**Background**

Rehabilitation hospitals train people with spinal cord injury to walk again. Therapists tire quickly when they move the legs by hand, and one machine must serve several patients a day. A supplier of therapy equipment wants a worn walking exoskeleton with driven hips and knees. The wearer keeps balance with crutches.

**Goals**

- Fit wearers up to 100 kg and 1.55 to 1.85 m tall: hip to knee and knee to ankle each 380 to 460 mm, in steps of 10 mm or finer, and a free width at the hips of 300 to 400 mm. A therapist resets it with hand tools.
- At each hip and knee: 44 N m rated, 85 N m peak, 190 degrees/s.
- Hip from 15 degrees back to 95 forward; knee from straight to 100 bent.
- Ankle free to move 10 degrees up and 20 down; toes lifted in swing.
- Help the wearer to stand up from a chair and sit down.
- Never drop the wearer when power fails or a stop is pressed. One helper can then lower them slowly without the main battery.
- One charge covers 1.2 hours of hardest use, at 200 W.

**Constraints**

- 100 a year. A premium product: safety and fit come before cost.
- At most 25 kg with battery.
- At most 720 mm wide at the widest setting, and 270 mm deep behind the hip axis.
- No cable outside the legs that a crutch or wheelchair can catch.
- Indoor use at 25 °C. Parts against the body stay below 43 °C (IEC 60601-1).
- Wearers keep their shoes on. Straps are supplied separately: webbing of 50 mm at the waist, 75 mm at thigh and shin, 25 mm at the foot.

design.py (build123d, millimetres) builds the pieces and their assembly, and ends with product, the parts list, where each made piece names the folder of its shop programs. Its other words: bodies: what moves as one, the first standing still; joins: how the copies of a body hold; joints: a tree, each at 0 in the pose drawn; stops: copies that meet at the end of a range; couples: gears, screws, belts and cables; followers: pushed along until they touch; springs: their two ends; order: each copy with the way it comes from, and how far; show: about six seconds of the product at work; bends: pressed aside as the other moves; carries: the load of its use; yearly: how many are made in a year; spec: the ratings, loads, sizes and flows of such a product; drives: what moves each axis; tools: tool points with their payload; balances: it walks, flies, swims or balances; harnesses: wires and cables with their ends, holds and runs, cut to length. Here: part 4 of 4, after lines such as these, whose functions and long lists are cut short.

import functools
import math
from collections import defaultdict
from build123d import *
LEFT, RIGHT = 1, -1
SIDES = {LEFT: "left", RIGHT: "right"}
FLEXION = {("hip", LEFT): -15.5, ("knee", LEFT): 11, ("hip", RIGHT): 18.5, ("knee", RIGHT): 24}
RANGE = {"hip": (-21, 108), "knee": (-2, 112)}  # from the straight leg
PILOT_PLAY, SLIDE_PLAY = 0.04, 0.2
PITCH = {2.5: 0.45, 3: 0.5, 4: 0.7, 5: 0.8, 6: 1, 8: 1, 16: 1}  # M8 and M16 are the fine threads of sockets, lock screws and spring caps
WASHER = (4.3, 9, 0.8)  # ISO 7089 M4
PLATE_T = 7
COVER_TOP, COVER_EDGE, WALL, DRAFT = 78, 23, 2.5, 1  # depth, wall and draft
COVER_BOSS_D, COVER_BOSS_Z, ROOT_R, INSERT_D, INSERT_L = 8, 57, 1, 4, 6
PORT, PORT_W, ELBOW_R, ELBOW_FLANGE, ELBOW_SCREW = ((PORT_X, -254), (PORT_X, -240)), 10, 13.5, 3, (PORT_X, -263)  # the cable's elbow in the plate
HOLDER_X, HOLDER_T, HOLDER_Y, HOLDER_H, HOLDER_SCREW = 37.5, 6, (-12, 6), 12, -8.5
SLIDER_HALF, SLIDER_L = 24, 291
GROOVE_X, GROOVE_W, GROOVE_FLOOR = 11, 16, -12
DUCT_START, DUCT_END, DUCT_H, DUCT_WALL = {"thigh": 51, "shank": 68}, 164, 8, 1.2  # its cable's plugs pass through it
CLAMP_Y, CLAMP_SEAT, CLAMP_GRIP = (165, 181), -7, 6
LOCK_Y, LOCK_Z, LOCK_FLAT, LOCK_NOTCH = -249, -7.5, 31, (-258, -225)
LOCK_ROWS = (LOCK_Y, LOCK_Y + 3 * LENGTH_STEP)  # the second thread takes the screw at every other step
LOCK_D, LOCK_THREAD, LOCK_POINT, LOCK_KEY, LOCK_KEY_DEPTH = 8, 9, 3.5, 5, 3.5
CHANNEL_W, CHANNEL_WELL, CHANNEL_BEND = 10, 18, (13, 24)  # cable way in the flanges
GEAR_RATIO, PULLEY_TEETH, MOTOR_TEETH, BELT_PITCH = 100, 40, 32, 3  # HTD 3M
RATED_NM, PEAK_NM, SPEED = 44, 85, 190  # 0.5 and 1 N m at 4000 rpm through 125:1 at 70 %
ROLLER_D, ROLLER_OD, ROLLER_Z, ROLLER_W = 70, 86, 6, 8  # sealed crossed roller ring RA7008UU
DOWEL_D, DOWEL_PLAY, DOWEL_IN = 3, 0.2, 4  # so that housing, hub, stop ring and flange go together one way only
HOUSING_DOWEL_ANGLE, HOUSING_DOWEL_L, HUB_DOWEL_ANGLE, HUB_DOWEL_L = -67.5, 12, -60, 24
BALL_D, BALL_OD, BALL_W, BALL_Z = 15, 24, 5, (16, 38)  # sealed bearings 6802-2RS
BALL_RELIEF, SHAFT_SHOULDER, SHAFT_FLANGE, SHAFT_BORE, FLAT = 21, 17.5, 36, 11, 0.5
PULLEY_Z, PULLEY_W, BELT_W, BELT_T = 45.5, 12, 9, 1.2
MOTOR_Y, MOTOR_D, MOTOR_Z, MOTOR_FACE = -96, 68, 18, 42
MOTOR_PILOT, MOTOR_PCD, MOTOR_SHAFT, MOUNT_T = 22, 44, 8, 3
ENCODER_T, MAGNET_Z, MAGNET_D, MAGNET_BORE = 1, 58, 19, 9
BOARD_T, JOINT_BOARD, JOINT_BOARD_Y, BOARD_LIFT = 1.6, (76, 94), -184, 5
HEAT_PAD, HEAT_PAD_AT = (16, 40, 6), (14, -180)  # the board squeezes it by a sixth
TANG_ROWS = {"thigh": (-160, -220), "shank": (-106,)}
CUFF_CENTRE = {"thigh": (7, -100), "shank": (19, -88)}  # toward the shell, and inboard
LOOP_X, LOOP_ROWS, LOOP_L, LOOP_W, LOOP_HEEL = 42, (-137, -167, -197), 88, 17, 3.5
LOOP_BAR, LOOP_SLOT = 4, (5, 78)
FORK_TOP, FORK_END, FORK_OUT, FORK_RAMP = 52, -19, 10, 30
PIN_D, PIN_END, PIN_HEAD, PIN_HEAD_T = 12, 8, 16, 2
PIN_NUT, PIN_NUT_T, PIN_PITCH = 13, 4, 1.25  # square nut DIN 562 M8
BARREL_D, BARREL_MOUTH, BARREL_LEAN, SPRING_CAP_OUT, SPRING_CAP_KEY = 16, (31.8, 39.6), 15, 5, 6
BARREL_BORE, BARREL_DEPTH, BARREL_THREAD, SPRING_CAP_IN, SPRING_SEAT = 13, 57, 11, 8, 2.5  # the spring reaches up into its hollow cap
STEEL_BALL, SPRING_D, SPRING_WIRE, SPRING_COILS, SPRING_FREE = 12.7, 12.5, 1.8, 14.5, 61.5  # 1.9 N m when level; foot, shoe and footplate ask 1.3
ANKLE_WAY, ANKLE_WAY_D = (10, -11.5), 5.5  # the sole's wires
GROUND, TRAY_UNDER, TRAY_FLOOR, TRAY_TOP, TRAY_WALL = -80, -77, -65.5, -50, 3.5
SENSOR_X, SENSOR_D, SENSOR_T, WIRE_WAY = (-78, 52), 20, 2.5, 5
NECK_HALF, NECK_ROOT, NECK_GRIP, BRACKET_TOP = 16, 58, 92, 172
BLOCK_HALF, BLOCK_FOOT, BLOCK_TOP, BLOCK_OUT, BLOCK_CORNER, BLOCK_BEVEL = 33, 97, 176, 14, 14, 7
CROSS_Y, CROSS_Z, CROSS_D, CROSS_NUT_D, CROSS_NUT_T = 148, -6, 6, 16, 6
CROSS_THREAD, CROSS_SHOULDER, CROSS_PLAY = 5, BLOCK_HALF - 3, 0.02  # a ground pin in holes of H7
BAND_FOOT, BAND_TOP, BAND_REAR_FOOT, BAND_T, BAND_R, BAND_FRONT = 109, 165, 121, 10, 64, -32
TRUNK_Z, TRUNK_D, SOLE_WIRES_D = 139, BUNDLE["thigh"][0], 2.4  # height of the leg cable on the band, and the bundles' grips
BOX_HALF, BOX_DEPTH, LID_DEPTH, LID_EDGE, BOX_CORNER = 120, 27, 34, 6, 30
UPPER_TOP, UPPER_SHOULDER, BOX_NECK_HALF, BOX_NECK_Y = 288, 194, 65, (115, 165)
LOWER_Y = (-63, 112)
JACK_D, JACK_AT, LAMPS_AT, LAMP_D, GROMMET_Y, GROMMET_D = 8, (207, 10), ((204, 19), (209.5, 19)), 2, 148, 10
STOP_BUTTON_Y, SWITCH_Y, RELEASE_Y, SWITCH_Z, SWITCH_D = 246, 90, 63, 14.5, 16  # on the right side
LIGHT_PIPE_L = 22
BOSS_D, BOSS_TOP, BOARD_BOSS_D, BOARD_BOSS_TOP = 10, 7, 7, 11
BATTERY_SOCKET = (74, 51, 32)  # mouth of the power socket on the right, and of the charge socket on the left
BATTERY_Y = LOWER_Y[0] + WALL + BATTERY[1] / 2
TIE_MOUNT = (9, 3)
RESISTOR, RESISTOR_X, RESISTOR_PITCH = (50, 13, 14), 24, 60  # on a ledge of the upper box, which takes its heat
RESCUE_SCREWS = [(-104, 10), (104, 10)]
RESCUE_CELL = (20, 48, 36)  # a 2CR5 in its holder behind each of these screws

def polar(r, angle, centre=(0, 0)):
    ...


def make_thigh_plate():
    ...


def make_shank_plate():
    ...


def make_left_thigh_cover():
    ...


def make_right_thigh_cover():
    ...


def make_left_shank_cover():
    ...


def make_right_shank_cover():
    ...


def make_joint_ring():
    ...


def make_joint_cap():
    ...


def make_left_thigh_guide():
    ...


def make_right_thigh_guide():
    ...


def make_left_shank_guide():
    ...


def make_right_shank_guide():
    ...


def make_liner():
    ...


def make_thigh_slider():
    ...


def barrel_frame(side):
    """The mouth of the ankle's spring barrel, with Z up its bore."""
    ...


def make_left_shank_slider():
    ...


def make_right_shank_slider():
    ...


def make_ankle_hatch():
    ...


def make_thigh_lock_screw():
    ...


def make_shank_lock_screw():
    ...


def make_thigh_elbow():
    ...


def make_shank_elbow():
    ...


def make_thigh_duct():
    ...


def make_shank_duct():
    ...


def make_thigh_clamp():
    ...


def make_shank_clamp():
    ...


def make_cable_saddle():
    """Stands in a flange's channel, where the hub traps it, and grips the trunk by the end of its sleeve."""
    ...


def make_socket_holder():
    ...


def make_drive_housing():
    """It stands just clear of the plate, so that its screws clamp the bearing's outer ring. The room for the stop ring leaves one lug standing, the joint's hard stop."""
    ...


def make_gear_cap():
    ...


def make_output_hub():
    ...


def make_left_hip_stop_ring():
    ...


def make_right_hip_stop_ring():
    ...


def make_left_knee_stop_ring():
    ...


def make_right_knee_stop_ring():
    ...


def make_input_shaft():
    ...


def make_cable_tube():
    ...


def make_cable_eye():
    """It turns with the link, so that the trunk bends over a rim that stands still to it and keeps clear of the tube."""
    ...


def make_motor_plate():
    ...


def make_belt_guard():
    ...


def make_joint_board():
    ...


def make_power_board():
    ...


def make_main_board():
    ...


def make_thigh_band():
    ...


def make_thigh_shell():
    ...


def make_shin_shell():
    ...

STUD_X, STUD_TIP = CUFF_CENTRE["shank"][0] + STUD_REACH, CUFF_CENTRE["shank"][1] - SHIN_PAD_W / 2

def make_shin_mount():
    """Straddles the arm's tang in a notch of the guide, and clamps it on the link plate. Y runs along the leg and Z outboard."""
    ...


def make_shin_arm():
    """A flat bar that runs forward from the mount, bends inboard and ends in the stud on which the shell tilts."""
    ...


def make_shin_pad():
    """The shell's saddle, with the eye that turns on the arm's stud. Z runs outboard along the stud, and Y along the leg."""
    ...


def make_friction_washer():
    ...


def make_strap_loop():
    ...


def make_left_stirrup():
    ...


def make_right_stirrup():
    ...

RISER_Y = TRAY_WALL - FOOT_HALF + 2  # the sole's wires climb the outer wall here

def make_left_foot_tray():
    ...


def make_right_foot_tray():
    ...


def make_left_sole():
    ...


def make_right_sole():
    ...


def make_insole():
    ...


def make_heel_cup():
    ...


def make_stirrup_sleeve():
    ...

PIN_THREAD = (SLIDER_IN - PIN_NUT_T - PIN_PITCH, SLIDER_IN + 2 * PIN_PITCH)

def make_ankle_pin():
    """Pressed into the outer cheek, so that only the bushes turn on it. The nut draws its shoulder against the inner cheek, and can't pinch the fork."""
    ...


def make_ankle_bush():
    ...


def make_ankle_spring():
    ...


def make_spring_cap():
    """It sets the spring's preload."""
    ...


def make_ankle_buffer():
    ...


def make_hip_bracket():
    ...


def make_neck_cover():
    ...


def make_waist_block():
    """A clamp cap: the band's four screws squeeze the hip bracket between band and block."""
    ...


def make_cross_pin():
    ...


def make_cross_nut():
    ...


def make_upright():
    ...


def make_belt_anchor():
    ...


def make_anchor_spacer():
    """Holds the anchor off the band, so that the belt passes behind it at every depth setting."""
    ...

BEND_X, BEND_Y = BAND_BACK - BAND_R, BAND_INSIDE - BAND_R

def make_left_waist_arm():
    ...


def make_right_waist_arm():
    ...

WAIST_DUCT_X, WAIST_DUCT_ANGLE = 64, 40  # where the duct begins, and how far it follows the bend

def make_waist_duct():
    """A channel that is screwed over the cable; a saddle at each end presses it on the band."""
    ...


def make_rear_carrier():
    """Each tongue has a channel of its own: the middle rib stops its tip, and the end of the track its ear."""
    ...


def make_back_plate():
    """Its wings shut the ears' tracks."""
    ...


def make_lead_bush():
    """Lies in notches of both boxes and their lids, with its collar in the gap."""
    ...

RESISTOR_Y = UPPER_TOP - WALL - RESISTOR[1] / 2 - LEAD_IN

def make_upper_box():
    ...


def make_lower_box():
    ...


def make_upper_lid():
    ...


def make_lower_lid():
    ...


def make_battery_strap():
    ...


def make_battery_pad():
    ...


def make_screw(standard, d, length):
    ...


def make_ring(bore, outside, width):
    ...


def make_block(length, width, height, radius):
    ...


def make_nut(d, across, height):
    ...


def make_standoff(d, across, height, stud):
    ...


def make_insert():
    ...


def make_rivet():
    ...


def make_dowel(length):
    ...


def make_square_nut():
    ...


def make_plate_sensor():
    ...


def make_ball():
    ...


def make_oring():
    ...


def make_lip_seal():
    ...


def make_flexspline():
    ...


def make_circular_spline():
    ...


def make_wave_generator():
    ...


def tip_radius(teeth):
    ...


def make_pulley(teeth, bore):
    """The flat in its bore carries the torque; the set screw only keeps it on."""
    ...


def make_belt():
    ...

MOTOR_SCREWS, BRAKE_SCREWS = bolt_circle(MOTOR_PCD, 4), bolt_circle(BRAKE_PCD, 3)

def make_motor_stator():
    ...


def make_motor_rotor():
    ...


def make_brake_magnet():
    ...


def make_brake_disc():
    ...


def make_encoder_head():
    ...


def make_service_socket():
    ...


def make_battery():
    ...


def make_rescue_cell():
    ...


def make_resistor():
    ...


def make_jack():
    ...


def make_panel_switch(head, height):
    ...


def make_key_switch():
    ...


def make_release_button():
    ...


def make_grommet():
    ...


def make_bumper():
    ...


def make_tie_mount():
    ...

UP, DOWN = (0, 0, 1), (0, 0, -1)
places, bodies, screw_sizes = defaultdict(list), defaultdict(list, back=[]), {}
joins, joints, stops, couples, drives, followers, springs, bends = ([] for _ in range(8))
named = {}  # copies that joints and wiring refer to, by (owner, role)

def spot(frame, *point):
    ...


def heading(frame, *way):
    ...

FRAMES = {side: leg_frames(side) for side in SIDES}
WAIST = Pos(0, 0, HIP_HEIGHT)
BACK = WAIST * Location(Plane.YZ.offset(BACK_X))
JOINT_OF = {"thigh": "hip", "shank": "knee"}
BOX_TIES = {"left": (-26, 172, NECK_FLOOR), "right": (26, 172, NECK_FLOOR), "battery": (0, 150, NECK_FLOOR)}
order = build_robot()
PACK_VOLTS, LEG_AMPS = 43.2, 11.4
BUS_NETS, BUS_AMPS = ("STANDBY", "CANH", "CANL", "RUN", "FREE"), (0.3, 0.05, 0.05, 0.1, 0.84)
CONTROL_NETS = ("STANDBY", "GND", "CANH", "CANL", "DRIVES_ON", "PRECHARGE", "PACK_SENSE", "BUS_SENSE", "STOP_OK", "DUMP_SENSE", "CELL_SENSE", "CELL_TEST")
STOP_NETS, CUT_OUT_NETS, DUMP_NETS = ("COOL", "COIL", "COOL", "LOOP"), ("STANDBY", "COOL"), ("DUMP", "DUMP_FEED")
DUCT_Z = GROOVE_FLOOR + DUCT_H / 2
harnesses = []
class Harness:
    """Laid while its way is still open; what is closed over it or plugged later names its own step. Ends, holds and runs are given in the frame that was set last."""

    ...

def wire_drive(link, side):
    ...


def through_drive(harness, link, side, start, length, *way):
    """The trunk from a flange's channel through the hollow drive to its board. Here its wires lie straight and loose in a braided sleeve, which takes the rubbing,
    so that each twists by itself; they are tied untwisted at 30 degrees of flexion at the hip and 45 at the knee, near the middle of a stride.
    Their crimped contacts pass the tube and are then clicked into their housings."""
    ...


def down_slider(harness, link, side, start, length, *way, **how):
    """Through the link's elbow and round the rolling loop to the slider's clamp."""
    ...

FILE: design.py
def wire_leg(side):
    """A leg comes to the back with its trunks in it; the waist trunk's two plugs pass the band's slots."""
    hand, arm, out = SIDES[side].title(), f"{SIDES[side]} arm", -side
    waist, hung = Harness(f"{hand} waist trunk", BACK, named[arm, "bracket"]), named[arm, "last screw"]
    for key, refs in (("power out", ("J2", "J3")), ("bus out", ("J4", "J5"))):
        waist.plug(key, "Power board-1", refs[side == RIGHT], after=hung)
    x, y, z = BOX_TIES[SIDES[side]]
    waist.hold("box tie", (x, y, z + TIE_MOUNT[1] + TRUNK_D / 2), (0, -1, 0), tie=named["back", SIDES[side]], after=hung)
    waist.hold("fork out", (x + 6, 190, 35), (-0.4, -1, -0.5))
    waist.run("power out", 36, "fork out", 23, "box tie", cover="twisted")
    waist.run("bus out", 27 if side == LEFT else 22, "fork out", cover="twisted")
    behind = waist.points((out * 40, GROMMET_Y + 3, BOX_DEPTH + 1), (out * BOX_NECK_HALF, GROMMET_Y, BOX_DEPTH), (out * 98, 144, 46), (out * 122, TRUNK_Z, 20), (out * 132, TRUNK_Z, 0))
    waist.frame, r = WAIST, BAND_R - TRUNK_D / 2
    x, y = polar(r, 90 - WAIST_DUCT_ANGLE + 3, (BEND_X, BEND_Y))
    waist.grip("duct rear", (x, out * y, TRUNK_Z), (*polar(-1, side * (WAIST_DUCT_ANGLE - 3)), 0), named[arm, "duct"])
    waist.grip("duct front", (WAIST_DUCT_X + 3, out * (BEND_Y + r), TRUNK_Z), (-1, 0, 0), named[arm, "duct"])
    waist.run("box tie", 215, *behind, "duct rear", cover="grey braid")  # this loop for the width's travel lies in the open between the boxes
    waist.run("duct rear", 94, (BEND_X, out * (BEND_Y + r), TRUNK_Z), "duct front", cover="twisted")
    waist.frame = FRAMES[side]["hip"]
    waist.grip("neck", (0, NECK_GRIP, GROOVE_FLOOR + TRUNK_D / 2), (0, -1, 0), named[arm, "neck"])
    waist.run("duct front", 114, (side * 36, TRUNK_Z, -29), (side * 14, TRUNK_Z, -20), (side * 2, TRUNK_Z - 7, -11), (0, 114, CROSS_Z), "neck", cover="grey braid")
    through_drive(waist, "thigh", side, "neck", 67, (2, NECK_ROOT, DUCT_Z), (CHANNEL_BEND[0] - 1, 36, DUCT_Z))
    waist.trunk(VBUS=f"{hand.upper()}_BUS", FREE=f"{hand.upper()}_FREE")

    thigh = Harness(f"{hand} thigh trunk", FRAMES[side]["thigh"], named[f"{SIDES[side]} thigh", "lock"])
    for key, ref in (("power out", "J3"), ("bus out", "J5")):
        thigh.plug(key, named[f"{SIDES[side]} thigh", "board"], ref, after=named[f"{SIDES[side]} thigh", "board screw"])
    thigh.hold("fork out", (*PORT[0], 30), DOWN)
    thigh.run("power out", 50, (-9, -240, 49), "fork out", cover="twisted")
    thigh.run("bus out", 66, (-18, -228, 43), "fork out", cover="twisted")
    down_slider(thigh, "thigh", side, "fork out", 47, cover="twisted")
    through_drive(thigh, "shank", side, "clamp", 150.3)
    thigh.trunk()

    foot = f"{SIDES[side]} foot"
    sole = Harness(f"{hand} sole", FRAMES[side]["shank"], named[foot, "sensors"][-1])
    sole.plug("board", named[f"{SIDES[side]} shank", "board"], "J10", fitted_in_place=True, after=named[f"{SIDES[side]} shank", "board screw"])
    down_slider(sole, "shank", side, "board", 88, (-22, -236, 36))
    sole.grip("duct", (GROOVE_X, DUCT_START["shank"] + CLAMP_GRIP / 2, GROOVE_FLOOR + SOLE_WIRES_D / 2), (0, -1, 0), named[f"{SIDES[side]} shank slider", "duct"])
    sole.run("clamp", 108, "duct")
    fork = sole.points(*[(ANKLE_WAY[0], y, ANKLE_WAY[1]) for y in (50, 15, FORK_END)])
    sole.frame, floor = FRAMES[side]["foot"], TRAY_FLOOR - 1.1
    sole.hold("eye", (0, side * RISER_Y, TRAY_TOP - 6), DOWN, by=named[foot, "tray"])
    sole.hold("fork", (0, -side * 14, floor), (0, side, 0), by="glue", on=named[foot, "tray"])
    sole.run("duct", 135, *fork, (side * ANKLE_WAY[0], side * RISER_Y, -34), "eye", cover="sleeve")
    sole.run("eye", 48, (0, side * (RISER_Y + 1), floor + 4), (0, side * (RISER_Y + 7), floor), "fork", dressed=True)
    for key, sensor, x, pin in zip(("toe", "heel"), named[foot, "sensors"], SENSOR_X, (1, 3)):
        inward = -math.copysign(1, x)
        sole.end(key, sensor, "lead", (x + inward * SENSOR_D / 2, 0, floor), (inward, 0, 0), (0, 1, 0))
        sole.run("fork", abs(x) - 1, (-inward * 3, -side * 3, floor), (-inward * 12, 0, floor), key, dressed=True)
        sole.wires += [["+3V3", f"board.{pin}", f"{key}.1", "AWG28 black PTFE flex", 0.01], [key.upper(), f"board.{pin + 1}", f"{key}.2", "AWG28 grey PTFE flex", 0.01]]


def wire_back():
    (mouth, row, height), right, gap, after = BATTERY_SOCKET, BOX_HALF - 24, LOWER_Y[1] + 1.5, named["back", "last screw"]
    supply = Harness("Battery", BACK, after)
    supply.end("pack", "Battery-1", "XT60", (mouth, BATTERY_Y + row, height), (1, 0, 0), (0, 1, 0))
    supply.plug("board", "Power board-1", "J1")
    x, y, z = BOX_TIES["battery"]
    supply.hold("tie", (x, y, z + TIE_MOUNT[1] + 3.9), (0, 1, 0), tie=named["back", "battery"])
    supply.hold("wall", (50, LOWER_Y[1] - WALL - 4.7, 20), (-1, 0, 0), by="tape", on="Lower box-1")
    supply.run("pack", 125, (106, 74, 36), (98, 92, 38), (72, 94, 30), "wall", 95, (18, 95, 26), (0, gap, BOX_DEPTH), "tie", 108, (5, 200, 40), (11, 228, 40), "board")
    supply.wires += [["GND", "pack.1", "board.1", "AWG12 black silicone", 2 * LEG_AMPS], ["PACK", "pack.2", "board.2", "AWG12 red silicone", 2 * LEG_AMPS]]

    switches = Harness("Switches", BACK, after)
    switches.plug("board", "Power board-1", "J9")
    for key, on, y, pitch in (("main", "Main switch-1", SWITCH_Y, 3.5), ("release", "Release button-1", RELEASE_Y, 6)):
        switches.end(key, on, "solder", (right, y, SWITCH_Z), (-1, 0, 0), UP, pitch=pitch)
    for count, (key, (x, y)) in enumerate(zip(("left cell", "right cell"), RESCUE_SCREWS), 1):
        switches.end(key, f"Rescue cell-{count}", "JST PH 2", (x, y + RESCUE_CELL[1] / 2, 10), (0, 1, 0), (1, 0, 0), keyed="by its length")
    switches.hold("neck", (11, 140, z + 1.5), (0, -1, 0), by="tape", on="Upper box-1")
    switches.hold("floor", (30, 95, WALL + 1.5), (1, 0, 0), by="tape", on="Lower box-1")
    switches.hold("fork", (62, 92, 10), (1, -0.3, 0))
    switches.hold("corner", (-90, 84, WALL + 1.1), (0.7, 0.7, 0), by="tape", on="Lower box-1")
    switches.run("board", 80, (18, 190, 29), "neck", 75, (11, gap, BOX_DEPTH), (13, 99, 14), "floor", 35, "fork", 35, "main")
    switches.run("fork", 50, (76, 72, 13), "release")
    switches.run("fork", 75, (75, 70, 8), (88, 50, 8), "right cell")
    switches.run("left cell", 58, "corner", 138, (-66, 96, 5), "floor")
    switches.wires += [["FUSED", "board.1", "main.1", "AWG24 red PTFE", 0.4], ["AUX", "board.2", "main.2", "AWG24 orange PTFE", 0.4],
                       *[[net, first, second, f"AWG24 {colour} PTFE", 2 * BUS_AMPS[-1]] for net, first, second, colour in (
                           ("RESCUE", "right cell.1", "main.3", "yellow"), ("RESCUE", "main.3", "board.5", "yellow"),
                           ("KEYED", "main.4", "release.1", "blue"), ("LOWER", "release.2", "board.3", "violet"),
                           ("SERIES", "right cell.2", "left cell.1", "white"), ("GND", "left cell.2", "board.4", "black"))]]

    charge = Harness("Charger", BACK, after)
    charge.end("pack", "Battery-1", "JST XH 2", (-mouth, BATTERY_Y + row, height), (-1, 0, 0), (0, 1, 0))
    charge.end("socket", "Charge socket-1", "solder", (13 - BOX_HALF, *JACK_AT), (1, 0, 0), (0, 1, 0), pitch=3.5, after="Socket nut-1")
    charge.hold("tape", (-11, 150, z + 1.5), (0, 1, 0), by="tape", on="Upper box-1")
    charge.hold("wall", (-50, LOWER_Y[1] - WALL - 1.5, 20), (1, 0, 0), by="tape", on="Lower box-1")
    charge.run("pack", 92, (-92, 68, 32), (-92, 86, 28), (-72, 95, 22), "wall", 100, (-24, 100, 25), (-11, gap, BOX_DEPTH), "tape")
    charge.run("tape", 150, (-15, 178, 38), (-60, 184, 32), (-98, 192, 20), (-99, 202, 12), "socket")
    charge.straight("pack", "socket", ("CHARGE", "GND"), "AWG22 silicone", 2)

    stop = Harness("Stop button", BACK, after)
    stop.end("button", "Stop button-1", "solder", (right, STOP_BUTTON_Y, SWITCH_Z), (-1, 0, 0), (0, 1, 0), pitch=3.5)
    stop.plug("board", "Power board-1", "J6")
    stop.run("button", 65, (84, STOP_BUTTON_Y + 2, 30), (66, STOP_BUTTON_Y + 6, 38), "board")
    stop.straight("button", "board", STOP_NETS, "AWG24 silicone", 0.2)

    dump = Harness("Brake resistor", BACK, after)
    dump.end("resistor", "Brake resistor-1", "lead", (RESISTOR_X + RESISTOR[0] / 2, RESISTOR_Y, BOARD_BOSS_TOP + 10), (1, 0, 0), (0, 1, 0))
    dump.plug("board", "Power board-1", "J8")
    dump.run("resistor", 100, (72, 268, 36), (76, 235, 46), "board")
    dump.straight("resistor", "board", DUMP_NETS, "AWG18 silicone", 2.7)

    cut_out = Harness("Resistor cut-out", BACK, after)
    cut_out.end("resistor", "Brake resistor-1", "lead", (RESISTOR_X - RESISTOR[0] / 2, RESISTOR_Y, BOARD_BOSS_TOP + 10), (-1, 0, 0), (0, 1, 0))
    cut_out.plug("board", "Power board-1", "J10")
    cut_out.run("resistor", 45, (-10, 276, 28), (-9, 268, 33), "board")
    cut_out.straight("resistor", "board", CUT_OUT_NETS, "AWG26 PTFE", 0.35)

    control = Harness("Main board", BACK, after)
    control.plug("main", "Main board-1", "J1")
    control.plug("power", "Power board-1", "J7")
    control.run("main", 50, (-32, 249, 34), "power")
    control.straight("main", "power", CONTROL_NETS, "AWG28 PTFE", 0.15)


wire_back()
for leg_side in SIDES:
    for leg_link in JOINT_OF:
        wire_drive(leg_link, leg_side)
    wire_leg(leg_side)


def copies(piece, shape):
    return [at * shape for at in places[piece]]


def screw_copies(piece):
    return copies(piece, make_screw(*screw_sizes[piece]))


if __name__ == "__main__":
    assembly = Compound(children=[
        *copies("Thigh plate", make_thigh_plate()),  # Thigh plate
        *copies("Shank plate", make_shank_plate()),  # Shank plate
        *copies("Thigh slider", make_thigh_slider()),  # Thigh slider
        *copies("Left shank slider", make_left_shank_slider()),  # Left shank slider
        *copies("Right shank slider", make_right_shank_slider()),  # Right shank slider
        *copies("Hip bracket", make_hip_bracket()),  # Hip bracket
        *copies("Drive housing", make_drive_housing()),  # Drive housing
        *copies("Gear cap", make_gear_cap()),  # Gear cap
        *copies("Output hub", make_output_hub()),  # Output hub
        *copies("Shin arm", make_shin_arm()),  # Shin arm
        *copies("Shin mount", make_shin_mount()),  # Shin mount
        *copies("Friction washer", make_friction_washer()),  # Friction washer
        *copies("Upright", make_upright()),  # Upright
        *copies("Left waist arm", make_left_waist_arm()),  # Left waist arm
        *copies("Right waist arm", make_right_waist_arm()),  # Right waist arm
        *copies("Thigh band", make_thigh_band()),  # Thigh band
        *copies("Left thigh guide", make_left_thigh_guide()),  # Left thigh guide
        *copies("Left shank guide", make_left_shank_guide()),  # Left shank guide
        *copies("Right thigh guide", make_right_thigh_guide()),  # Right thigh guide
        *copies("Right shank guide", make_right_shank_guide()),  # Right shank guide
        *copies("Waist block", make_waist_block()),  # Waist block
        *copies("Rear carrier", make_rear_carrier()),  # Rear carrier
        *copies("Back plate", make_back_plate()),  # Back plate
        *copies("Upper box", make_upper_box()),  # Upper box
        *copies("Lower box", make_lower_box()),  # Lower box
        *copies("Motor plate", make_motor_plate()),  # Motor plate
        *copies("Socket holder", make_socket_holder()),  # Socket holder
        *copies("Joint cap", make_joint_cap()),  # Joint cap
        *copies("Anchor spacer", make_anchor_spacer()),  # Anchor spacer
        *copies("Battery strap", make_battery_strap()),  # Battery strap
        *copies("Left thigh cover", make_left_thigh_cover()),  # Left thigh cover
        *copies("Right thigh cover", make_right_thigh_cover()),  # Right thigh cover
        *copies("Left shank cover", make_left_shank_cover()),  # Left shank cover
        *copies("Right shank cover", make_right_shank_cover()),  # Right shank cover
        *copies("Upper lid", make_upper_lid()),  # Upper lid
        *copies("Lower lid", make_lower_lid()),  # Lower lid
        *copies("Neck cover", make_neck_cover()),  # Neck cover
        *copies("Ankle hatch", make_ankle_hatch()),  # Ankle hatch
        *copies("Thigh duct", make_thigh_duct()),  # Thigh duct
        *copies("Shank duct", make_shank_duct()),  # Shank duct
        *copies("Waist duct", make_waist_duct()),  # Waist duct
        *copies("Thigh elbow", make_thigh_elbow()),  # Thigh elbow
        *copies("Shank elbow", make_shank_elbow()),  # Shank elbow
        *copies("Thigh clamp", make_thigh_clamp()),  # Thigh clamp
        *copies("Shank clamp", make_shank_clamp()),  # Shank clamp
        *copies("Cable eye", make_cable_eye()),  # Cable eye
        *copies("Cable saddle", make_cable_saddle()),  # Cable saddle
        *copies("Lead bush", make_lead_bush()),  # Lead bush
        *copies("Belt guard", make_belt_guard()),  # Belt guard
        *copies("Left foot tray", make_left_foot_tray()),  # Left foot tray
        *copies("Right foot tray", make_right_foot_tray()),  # Right foot tray
        *copies("Heel cup", make_heel_cup()),  # Heel cup
        *copies("Stirrup sleeve", make_stirrup_sleeve()),  # Stirrup sleeve
        *copies("Joint ring", make_joint_ring()),  # Joint ring
        *copies("Liner", make_liner()),  # Liner
        *copies("Thigh shell", make_thigh_shell()),  # Thigh shell
        *copies("Shin shell", make_shin_shell()),  # Shin shell
        *copies("Left sole", make_left_sole()),  # Left sole
        *copies("Right sole", make_right_sole()),  # Right sole
        *copies("Insole", make_insole()),  # Insole
        *copies("Shin pad", make_shin_pad()),  # Shin pad
        *copies("Ankle buffer", make_ankle_buffer()),  # Ankle buffer
        *copies("Battery pad", make_battery_pad()),  # Battery pad
        *copies("Left hip stop ring", make_left_hip_stop_ring()),  # Left hip stop ring
        *copies("Right hip stop ring", make_right_hip_stop_ring()),  # Right hip stop ring
        *copies("Left knee stop ring", make_left_knee_stop_ring()),  # Left knee stop ring
        *copies("Right knee stop ring", make_right_knee_stop_ring()),  # Right knee stop ring
        *copies("Input shaft", make_input_shaft()),  # Input shaft
        *copies("Left stirrup", make_left_stirrup()),  # Left stirrup
        *copies("Right stirrup", make_right_stirrup()),  # Right stirrup
        *copies("Belt anchor", make_belt_anchor()),  # Belt anchor
        *copies("Strap loop", make_strap_loop()),  # Strap loop
        *copies("Cable tube", make_cable_tube()),  # Cable tube
        *copies("Ankle pin", make_ankle_pin()),  # Ankle pin
        *copies("Thigh lock screw", make_thigh_lock_screw()),  # Thigh lock screw
        *copies("Shank lock screw", make_shank_lock_screw()),  # Shank lock screw
        *copies("Cross pin", make_cross_pin()),  # Cross pin
        *copies("Cross nut", make_cross_nut()),  # Cross nut
        *copies("Ankle bush", make_ankle_bush()),  # Ankle bush
        *copies("Ankle spring", make_ankle_spring()),  # Ankle spring
        *copies("Spring cap", make_spring_cap()),  # Spring cap
        *copies("Joint board", make_joint_board()),  # Joint board
        *copies("Power board", make_power_board()),  # Power board
        *copies("Main board", make_main_board()),  # Main board
        *copies("Flexspline", make_flexspline()),  # Flexspline
        *copies("Circular spline", make_circular_spline()),  # Circular spline
        *copies("Wave generator", make_wave_generator()),  # Wave generator
        *copies("Roller ring inner", make_ring(ROLLER_D, (ROLLER_D + ROLLER_OD) / 2 + 0.9, ROLLER_W)),  # Roller ring inner
        *copies("Roller ring outer", make_ring((ROLLER_D + ROLLER_OD) / 2 + 1, ROLLER_OD, ROLLER_W)),  # Roller ring outer
        *copies("Ball bearing inner", make_ring(BALL_D, 17.9, BALL_W)),  # Ball bearing inner
        *copies("Ball bearing outer", make_ring(18, BALL_OD, BALL_W)),  # Ball bearing outer
        *copies("Lip seal", make_lip_seal()),  # Lip seal
        *copies("O ring", make_oring()),  # O ring
        *copies("Hub dowel", make_dowel(HUB_DOWEL_L)),  # Hub dowel
        *copies("Housing dowel", make_dowel(HOUSING_DOWEL_L)),  # Housing dowel
        *copies("Input pulley", make_pulley(PULLEY_TEETH, BALL_D)),  # Input pulley
        *copies("Motor pulley", make_pulley(MOTOR_TEETH, MOTOR_SHAFT)),  # Motor pulley
        *copies("Belt", make_belt()),  # Belt
        *copies("Motor stator", make_motor_stator()),  # Motor stator
        *copies("Motor rotor", make_motor_rotor()),  # Motor rotor
        *copies("Brake magnet", make_brake_magnet()),  # Brake magnet
        *copies("Brake disc", make_brake_disc()),  # Brake disc
        *copies("Encoder ring", make_ring(MAGNET_BORE, MAGNET_D, 2.5)),  # Encoder ring
        *copies("Encoder head", make_encoder_head()),  # Encoder head
        *copies("Motor post", make_standoff(4, 7, MOTOR_FACE - PLATE_T, 6.5)),  # Motor post
        *copies("Board post", make_standoff(3, 5, BOARD_LIFT, 5)),  # Board post
        *copies("Cover post", make_standoff(3, 5, COVER_BOSS_Z - PLATE_T, 5)),  # Cover post
        *copies("Thermal pad", make_block(*HEAT_PAD, 1)),  # Thermal pad
        *copies("Service socket", make_service_socket()),  # Service socket
        *copies("Insert", make_insert()),  # Insert
        *copies("Washer M4", make_ring(*WASHER)),  # Washer M4
        *copies("Rivet", make_rivet()),  # Rivet
        *copies("Square nut", make_square_nut()),  # Square nut
        *copies("Plate sensor", make_plate_sensor()),  # Plate sensor
        *copies("Ankle ball", make_ball()),  # Ankle ball
        *copies("Sole sensor", make_ring(0, SENSOR_D, SENSOR_T)),  # Sole sensor
        *copies("Battery", make_battery()),  # Battery
        *copies("Rescue cell", make_rescue_cell()),  # Rescue cell
        *copies("Brake resistor", make_resistor()),  # Brake resistor
        *copies("Light pipe", make_ring(0, LAMP_D - PILOT_PLAY, LIGHT_PIPE_L)),  # Light pipe
        *copies("Charge socket", make_jack()),  # Charge socket
        *copies("Stop button", make_panel_switch(24, 16)),  # Stop button
        *copies("Main switch", make_key_switch()),  # Main switch
        *copies("Release button", make_release_button()),  # Release button
        *copies("Switch nut", make_nut(SWITCH_D, 19, 3)),  # Switch nut
        *copies("Socket nut", make_nut(JACK_D, 10, 2)),  # Socket nut
        *copies("Grommet", make_grommet()),  # Grommet
        *copies("Bumper", make_bumper()),  # Bumper
        *copies("Tie mount", make_tie_mount()),  # Tie mount
        *screw_copies("Countersunk screw M3x8"),  # Countersunk screw M3x8
        *screw_copies("Countersunk screw M3x20"),  # Countersunk screw M3x20
        *screw_copies("Countersunk screw M4x10"),  # Countersunk screw M4x10
        *screw_copies("Countersunk screw M4x14"),  # Countersunk screw M4x14
        *screw_copies("Countersunk screw M4x16"),  # Countersunk screw M4x16
        *screw_copies("Countersunk screw M5x35"),  # Countersunk screw M5x35
        *screw_copies("Countersunk screw M6x25"),  # Countersunk screw M6x25
        *screw_copies("Set screw M4x8"),  # Set screw M4x8
        *screw_copies("Cap screw M3x6"),  # Cap screw M3x6
        *screw_copies("Cap screw M3x10"),  # Cap screw M3x10
        *screw_copies("Cap screw M3x16"),  # Cap screw M3x16
        *screw_copies("Cap screw M3x18"),  # Cap screw M3x18
        *screw_copies("Cap screw M3x20"),  # Cap screw M3x20
        *screw_copies("Cap screw M3x25"),  # Cap screw M3x25
        *screw_copies("Cap screw M4x8"),  # Cap screw M4x8
        *screw_copies("Cap screw M4x10"),  # Cap screw M4x10
        *screw_copies("Button screw M3x5"),  # Button screw M3x5
        *screw_copies("Button screw M3x8"),  # Button screw M3x8
        *screw_copies("Button screw M3x10"),  # Button screw M3x10
        *screw_copies("Button screw M4x8"),  # Button screw M4x8
        *screw_copies("Button screw M5x20"),  # Button screw M5x20
        *screw_copies("Button screw M5x25"),  # Button screw M5x25
        *screw_copies("Button screw M6x18"),  # Button screw M6x18
    ])


# ======== Product

AL7075, AL6061, AL5052, CRMO = "aluminium 7075-T6", "aluminium 6061-T6", "aluminium 5052-H32", "alloy steel 42CrMo4"
WHITE, SILVER = "#ebebe2 paint", "#c9cacd paint"
HARD = "#6b6c68 anodised aluminium"  # hard anodised, for what slides
GEAR_SET = "flat strain wave reducer set, size 25, 100:1, hollow"
ROLLER_RING = "sealed crossed roller bearing RA7008UU 70x86x8"
MOTOR = "flat brushless servo motor 42 V 200 W, 0.5 Nm at 4000 rpm, with Hall sensors, encoder and thermistor"
BRAKE = "spring-applied brake 12 V 5 W, 0.6 Nm"


def made(name, material, finish, **more):
    return {name: {"folder": name.lower().replace(" ", "_"), "material": material, "finish": finish, **more}}


def thread(male, d, start, end, pitch=None):
    return {"male": male, "d": d, "pitch": pitch or PITCH[d], "from": list(start), "to": list(end)}


def lock_threads(side):
    return [thread(False, LOCK_D, (-side * LOCK_FLAT, y, LOCK_Z), (-side * (SLIDER_HALF + SLIDE_PLAY / 2), y, LOCK_Z)) for y in LOCK_ROWS]

def barrel_threads(side):
    return [thread(False, BARREL_D, *[spot(barrel_frame(side), 0, 0, z) for z in (0, -BARREL_THREAD)])]


def pulley_entry(teeth, bore):
    return {"bought": f"toothed pulley HTD {teeth}-3M-9, bore {bore} with a flat", "material": AL6061, "finish": "aluminium",
            "threads": [thread(False, 4, (bore / 2 - FLAT, 0, PULLEY_W / 2), (tip_radius(teeth) - 1.5, 0, PULLEY_W / 2))]}


def standoff_entry(d, height, stud, material="stainless steel 303", finish="stainless steel"):
    return {"bought": f"hexagon spacer M{d}x{height}, male and female", "material": material, "finish": finish,
            "threads": [thread(True, d, (0, 0, 0), (0, 0, -stud)), thread(False, d, (0, 0, height), (0, 0, max(height - 10, 0.5)))]}


pieces = {
    **made("Thigh plate", AL7075, "aluminium"),
    **made("Shank plate", AL7075, "aluminium"),
    **made("Thigh slider", AL7075, HARD),
    **made("Left shank slider", AL7075, HARD, threads=barrel_threads(LEFT)),
    **made("Right shank slider", AL7075, HARD, threads=barrel_threads(RIGHT)),
    **made("Hip bracket", AL7075, "aluminium"),
    **made("Drive housing", AL7075, "aluminium"),
    **made("Gear cap", AL7075, "aluminium"),
    **made("Output hub", AL7075, "aluminium"),
    **made("Shin arm", CRMO, "zinc steel"),
    **made("Upright", AL7075, "aluminium"),
    **made("Left waist arm", AL7075, "aluminium"),
    **made("Right waist arm", AL7075, "aluminium"),
    **made("Thigh band", AL7075, "#77787b anodised aluminium"),
    **made("Left thigh guide", AL7075, HARD, threads=lock_threads(LEFT)),
    **made("Left shank guide", AL7075, HARD, threads=lock_threads(LEFT)),
    **made("Right thigh guide", AL7075, HARD, threads=lock_threads(RIGHT)),
    **made("Right shank guide", AL7075, HARD, threads=lock_threads(RIGHT)),
    **made("Waist block", AL6061, "aluminium"),
    **made("Rear carrier", AL7075, "aluminium"),
    **made("Back plate", AL6061, "aluminium"),
    **made("Upper box", AL6061, "aluminium"),
    **made("Lower box", AL6061, "aluminium"),
    **made("Motor plate", AL6061, "aluminium"),
    **made("Socket holder", AL6061, "aluminium"),
    **made("Joint cap", AL6061, "aluminium"),
    **made("Battery strap", AL5052, "aluminium"),
    **made("Left thigh cover", "PC-ABS", WHITE),
    **made("Right thigh cover", "PC-ABS", WHITE),
    **made("Left shank cover", "PC-ABS", WHITE),
    **made("Right shank cover", "PC-ABS", WHITE),
    **made("Upper lid", "PA12", WHITE),
    **made("Lower lid", "PA12", WHITE),
    **made("Neck cover", "PA12", SILVER),
    **made("Ankle hatch", "PA12", SILVER),
    **made("Thigh duct", "PA12", SILVER),
    **made("Shank duct", "PA12", SILVER),
    **made("Waist duct", "PA12", SILVER),
    **made("Thigh elbow", "PA12", "black plastic"),
    **made("Shank elbow", "PA12", "black plastic"),
    **made("Belt guard", "PA12", "black plastic"),
    **made("Left foot tray", "PA12", "black plastic"),
    **made("Right foot tray", "PA12", "black plastic"),
    **made("Heel cup", "PA12", "black plastic"),
    **made("Stirrup sleeve", "PA12", "black plastic"),
    **made("Joint ring", "acrylic", "#f5cf3a plastic"),
    **made("Liner", "acetal (POM)", "white plastic"),
    **made("Thigh shell", "PP", "#d9dadd plastic"),
    **made("Shin shell", AL5052, "aluminium"),
    **made("Left sole", "rubber NR", "black rubber"),
    **made("Right sole", "rubber NR", "black rubber"),
    **made("Insole", "rubber NR", "black rubber"),
    **made("Shin pad", AL7075, "#3a3a3c anodised aluminium"),
    **made("Ankle buffer", "rubber NR", "black rubber"),
    **made("Battery pad", "foam", "black foam"),
    **made("Left hip stop ring", CRMO, "blackened steel"),
    **made("Right hip stop ring", CRMO, "blackened steel"),
    **made("Left knee stop ring", CRMO, "blackened steel"),
    **made("Right knee stop ring", CRMO, "blackened steel"),
    **made("Input shaft", CRMO, "blackened steel"),
    **made("Left stirrup", CRMO, "zinc steel"),
    **made("Right stirrup", CRMO, "zinc steel"),
    **made("Belt anchor", CRMO, "zinc steel"),
    **made("Strap loop", CRMO, "zinc steel"),
    **made("Cable tube", "stainless steel 304", "stainless steel"),
    **made("Ankle pin", CRMO, "nickel", threads=[thread(True, PIN_END, *[(0, 0, z) for z in PIN_THREAD], PIN_PITCH)]),
    **made("Thigh lock screw", CRMO, "nickel", threads=[thread(True, LOCK_D, (0, 0, 0), (0, 0, LOCK_THREAD))]),
    **made("Shank lock screw", CRMO, "nickel", threads=[thread(True, LOCK_D, (0, 0, 0), (0, 0, LOCK_THREAD))]),
    **made("Cross pin", "stainless steel 303", "stainless steel", threads=[thread(True, CROSS_THREAD, (0, 0, s * (CROSS_SHOULDER + 1.5 * PITCH[CROSS_THREAD])), (0, 0, s * (BLOCK_HALF + CROSS_NUT_T))) for s in (-1, 1)]),
    **made("Cross nut", AL7075, "aluminium", threads=[thread(False, CROSS_THREAD, (0, 0, 0), (0, 0, CROSS_NUT_T))]),
    **made("Ankle bush", "phosphor bronze", "bronze"),
    **made("Ankle spring", "spring steel", "blackened steel"),
    **made("Spring cap", "stainless steel 303", "stainless steel", threads=[thread(True, BARREL_D, (0, 0, -SPRING_CAP_IN), (0, 0, SPRING_SEAT))]),
    **made("Joint board", "FR4", "green plastic"),
    **made("Power board", "FR4", "green plastic"),
    **made("Main board", "FR4", "green plastic"),
    **made("Anchor spacer", AL6061, "aluminium"),
    **made("Thigh clamp", "PA12", "black plastic"),
    **made("Shank clamp", "PA12", "black plastic"),
    **made("Cable eye", "PA12", "black plastic"),
    **made("Cable saddle", "PA12", "black plastic"),
    **made("Lead bush", "PA12", "black plastic"),
    **made("Shin mount", AL7075, "aluminium"),
    **made("Friction washer", "rubber NR", "black rubber"),
    "Flexspline": {"bought": GEAR_SET, "finish": "steel", "grams": 45},
    "Circular spline": {"bought": GEAR_SET, "finish": "steel", "grams": 120},
    "Wave generator": {"bought": GEAR_SET, "finish": "steel", "grams": 85},
    "Roller ring inner": {"bought": ROLLER_RING, "finish": "steel", "grams": 55},
    "Roller ring outer": {"bought": ROLLER_RING, "finish": "steel", "grams": 55},
    "Ball bearing inner": {"bought": "BEARING 6802"},
    "Ball bearing outer": {"bought": "BEARING 6802"},
    "Lip seal": {"bought": "rotary lip seal 72x80x3 NBR", "material": "rubber NBR", "finish": "black rubber", "grams": 4},
    "O ring": {"bought": "ORING 82.5x1.5"},
    "Hub dowel": {"bought": f"ISO2338 {DOWEL_D}x{HUB_DOWEL_L}"},
    "Housing dowel": {"bought": f"ISO2338 {DOWEL_D}x{HOUSING_DOWEL_L}"},
    "Input pulley": pulley_entry(PULLEY_TEETH, BALL_D),
    "Motor pulley": pulley_entry(MOTOR_TEETH, MOTOR_SHAFT),
    "Belt": {"bought": "toothed belt HTD 300-3M-9", "material": "rubber CR", "finish": "black rubber", "grams": 7},
    "Motor stator": {"bought": MOTOR, "finish": "black paint", "grams": 290,
                     "threads": [thread(False, 3, (*p, MOTOR_FACE), (*p, MOTOR_FACE - 7)) for p in MOTOR_SCREWS] + [thread(False, 3, (*p, MOTOR_Z), (*p, MOTOR_Z + 7)) for p in BRAKE_SCREWS]},
    "Motor rotor": {"bought": MOTOR, "finish": "steel", "grams": 100},
    "Brake magnet": {"bought": BRAKE, "finish": "zinc steel", "grams": 140},
    "Brake disc": {"bought": BRAKE, "finish": "dark grey plastic", "grams": 10},
    "Encoder ring": {"bought": "diametric encoder ring magnet 19x9x2.5", "finish": "nickel", "grams": 4},
    "Encoder head": {"bought": "absolute magnetic through-hole encoder read head, 14 bit, SPI, 5 V", "finish": "green plastic", "grams": 6},
    "Motor post": standoff_entry(4, MOTOR_FACE - PLATE_T, 6.5, AL6061, "aluminium"),
    "Board post": standoff_entry(3, BOARD_LIFT, 5),
    "Cover post": standoff_entry(3, COVER_BOSS_Z - PLATE_T, 5),
    "Thermal pad": {"bought": "thermal gap pad 16x40x6, 3 W/mK", "material": "silicone", "finish": "#7fa7c9 plastic", "grams": 9},
    "Service socket": {"bought": "push-pull panel socket, 4 pins, M8x1, with leads and dust cap", "finish": "nickel", "grams": 8, "threads": [thread(True, 8, (0, 0, 0), (0, 0, -HOLDER_T))]},
    "Insert": {"bought": "INSERT M3x6"},
    "Washer M4": {"bought": "ISO7089 M4"},
    "Rivet": {"bought": "RIVET 2.5x6"},
    "Square nut": {"bought": "thin square nut DIN 562 M8", "material": "stainless steel 304", "finish": "stainless steel", "threads": [thread(False, PIN_END, (0, 0, 0), (0, 0, PIN_NUT_T), PIN_PITCH)]},
    "Plate sensor": {"bought": "ring-lug NTC thermistor 10k for M3, with leads", "finish": "nickel", "grams": 0.3},
    "Ankle ball": {"bought": f"BALL {STEEL_BALL}"},
    "Sole sensor": {"bought": "thin-film force sensor 1000 N with load puck, 20 mm", "finish": "grey plastic", "grams": 2},
    "Battery": {"bought": "lithium-ion battery pack 12S2P 43.2 V 8 Ah 346 Wh, 30 A, with protection board (BMS), thermistor, 25 A fuse and sockets", "finish": "#2a5db0 plastic", "grams": 1810},
    "Rescue cell": {"bought": "primary battery 2CR5 6 V 1.4 Ah with protection (PTC thermistor), in a holder with socket", "finish": "black plastic", "grams": 48,
                    "threads": [thread(False, 3, (0, 0, 0), (0, 0, 7))]},
    "Brake resistor": {"bought": "aluminium-cased wire-wound braking resistor 6R8 50 W, with thermal cut-out (thermostat that opens at 90 C, 24 V 1 A) and four leads", "finish": "#c9a64a anodised aluminium", "grams": 34},
    "Light pipe": {"bought": "light pipe 2x22", "material": "PC", "finish": "clear", "grams": 0.1},
    "Charge socket": {"bought": "charge socket 5.5x2.1, 60 V 3 A, insulated, M8x1", "finish": "black plastic", "grams": 3, "threads": [thread(True, 8, (0, 0, 0), (0, 0, -8))]},
    "Stop button": {"bought": "latching emergency stop button 16 mm, two normally closed contacts, 24 V 3 A", "finish": "red plastic", "grams": 18, "threads": [thread(True, SWITCH_D, (0, 0, 0), (0, 0, -10), 1)]},
    "Main switch": {"bought": "key switch 16 mm, three positions (run, off, lower), two contacts, key free at off only, 60 V DC 3 A", "finish": "stainless steel", "grams": 28, "threads": [thread(True, SWITCH_D, (0, 0, 0), (0, 0, -10), 1)]},
    "Release button": {"bought": "momentary push button 16 mm with full shroud, normally open, 24 V 3 A", "finish": "yellow plastic", "grams": 17, "threads": [thread(True, SWITCH_D, (0, 0, 0), (0, 0, -10), 1)]},
    "Switch nut": {"bought": "panel nut M16x1", "finish": "nickel", "grams": 3, "threads": [thread(False, SWITCH_D, (0, 0, 0), (0, 0, 3), 1)]},
    "Socket nut": {"bought": "panel nut M8x1", "finish": "nickel", "grams": 0.6, "threads": [thread(False, JACK_D, (0, 0, 0), (0, 0, 2))]},
    "Grommet": {"bought": "grommet 6.5 for a 10 mm hole", "material": "rubber EPDM", "finish": "black rubber", "grams": 1},
    "Bumper": {"bought": "self-adhesive rubber bumper 13x3", "material": "rubber EPDM", "finish": "grey rubber", "grams": 1},
    "Tie mount": {"bought": "self-adhesive cable tie mount 9x9", "material": "PA6", "finish": "white plastic", "grams": 1},
    **{name: {"bought": f"{standard} M{d}x{length}", "finish": "zinc steel"} for name, (standard, d, length) in screw_sizes.items()},
}

# One stride: flexion of left hip, left knee, right hip and right knee
GAIT = [(10, 62, 12, 24), (42, 72, 2, 22), (24, 26, -14, 14), (12, 24, 10, 62), (2, 22, 42, 72), tuple(FLEXION.values())]
SWUNG_KG, WEARER_N = {"thigh": 10, "shank": 6}, 1000  # the limbs and the whole weight of a wearer of 100 kg

product = {
    "name": "Lower-limb rehabilitation exoskeleton",
    "yearly": 100,
    "pieces": pieces,
    "bodies": dict(bodies),
    "joins": joins,
    "joints": joints,
    "stops": stops,
    "couples": couples,
    "followers": followers,
    "springs": springs,
    "bends": bends,
    "drives": drives,
    "tools": [{"on": named[f"{hand} {link}", "cuff"], "payload_kg": SWUNG_KG[link], "at": spot(FRAMES[side][link], 0, sum(rows) / len(rows), CUFF_CENTRE[link][1])}
              for side, hand in SIDES.items() for link, rows in TANG_ROWS.items()],
    "balances": True,  # it walks, but its wearer keeps the balance with crutches, and it doesn't stand alone
    "harnesses": harnesses,
    "order": order,
    "show": [{"move": {f"{SIDES[side]} {which}": angle - FLEXION[which, side] for (which, side), angle in zip(FLEXION, pose)}, "seconds": 1} for pose in GAIT],
    "carries": [{"on": [named[f"{hand} foot", "insole"] for hand in SIDES.values()], "newtons": WEARER_N}],
    # 200 W is the draw in hardest use, for which the pack is sized; the closed links then ask for a rest after about 35 minutes. Level walking takes about 90 W and needs none.
    "spec": {"grams": 22600, "volts": PACK_VOLTS, "watts": 200, "run_hours": 1.2,
             "loads": [{"joint": "left ankle", "newton_metres": -SENSOR_X[0] * WEARER_N / 1000},
                       *[{"joint": f"left {which}", "newton_metres": PEAK_NM} for which in RANGE],
                       {"on": "Strap loop-1", "newtons": round(-500 * PEAK_NM / LOOP_ROWS[1]), "way": heading(FRAMES[LEFT]["thigh"], -0.6, 0, -0.8),
                        "at": spot(FRAMES[LEFT]["thigh"], LOOP_HEEL + LOOP_BAR / 2 - LOOP_W - LOOP_X, LOOP_ROWS[1], 0)},
                       {"on": "Shin arm-1", "newtons": round(-1000 * PEAK_NM / TANG_ROWS["shank"][0]), "way": heading(FRAMES[LEFT]["shank"], -1, 0, 0),
                        "at": spot(FRAMES[LEFT]["shank"], -STUD_X, TANG_ROWS["shank"][0], CUFF_CENTRE["shank"][1])}]},
}
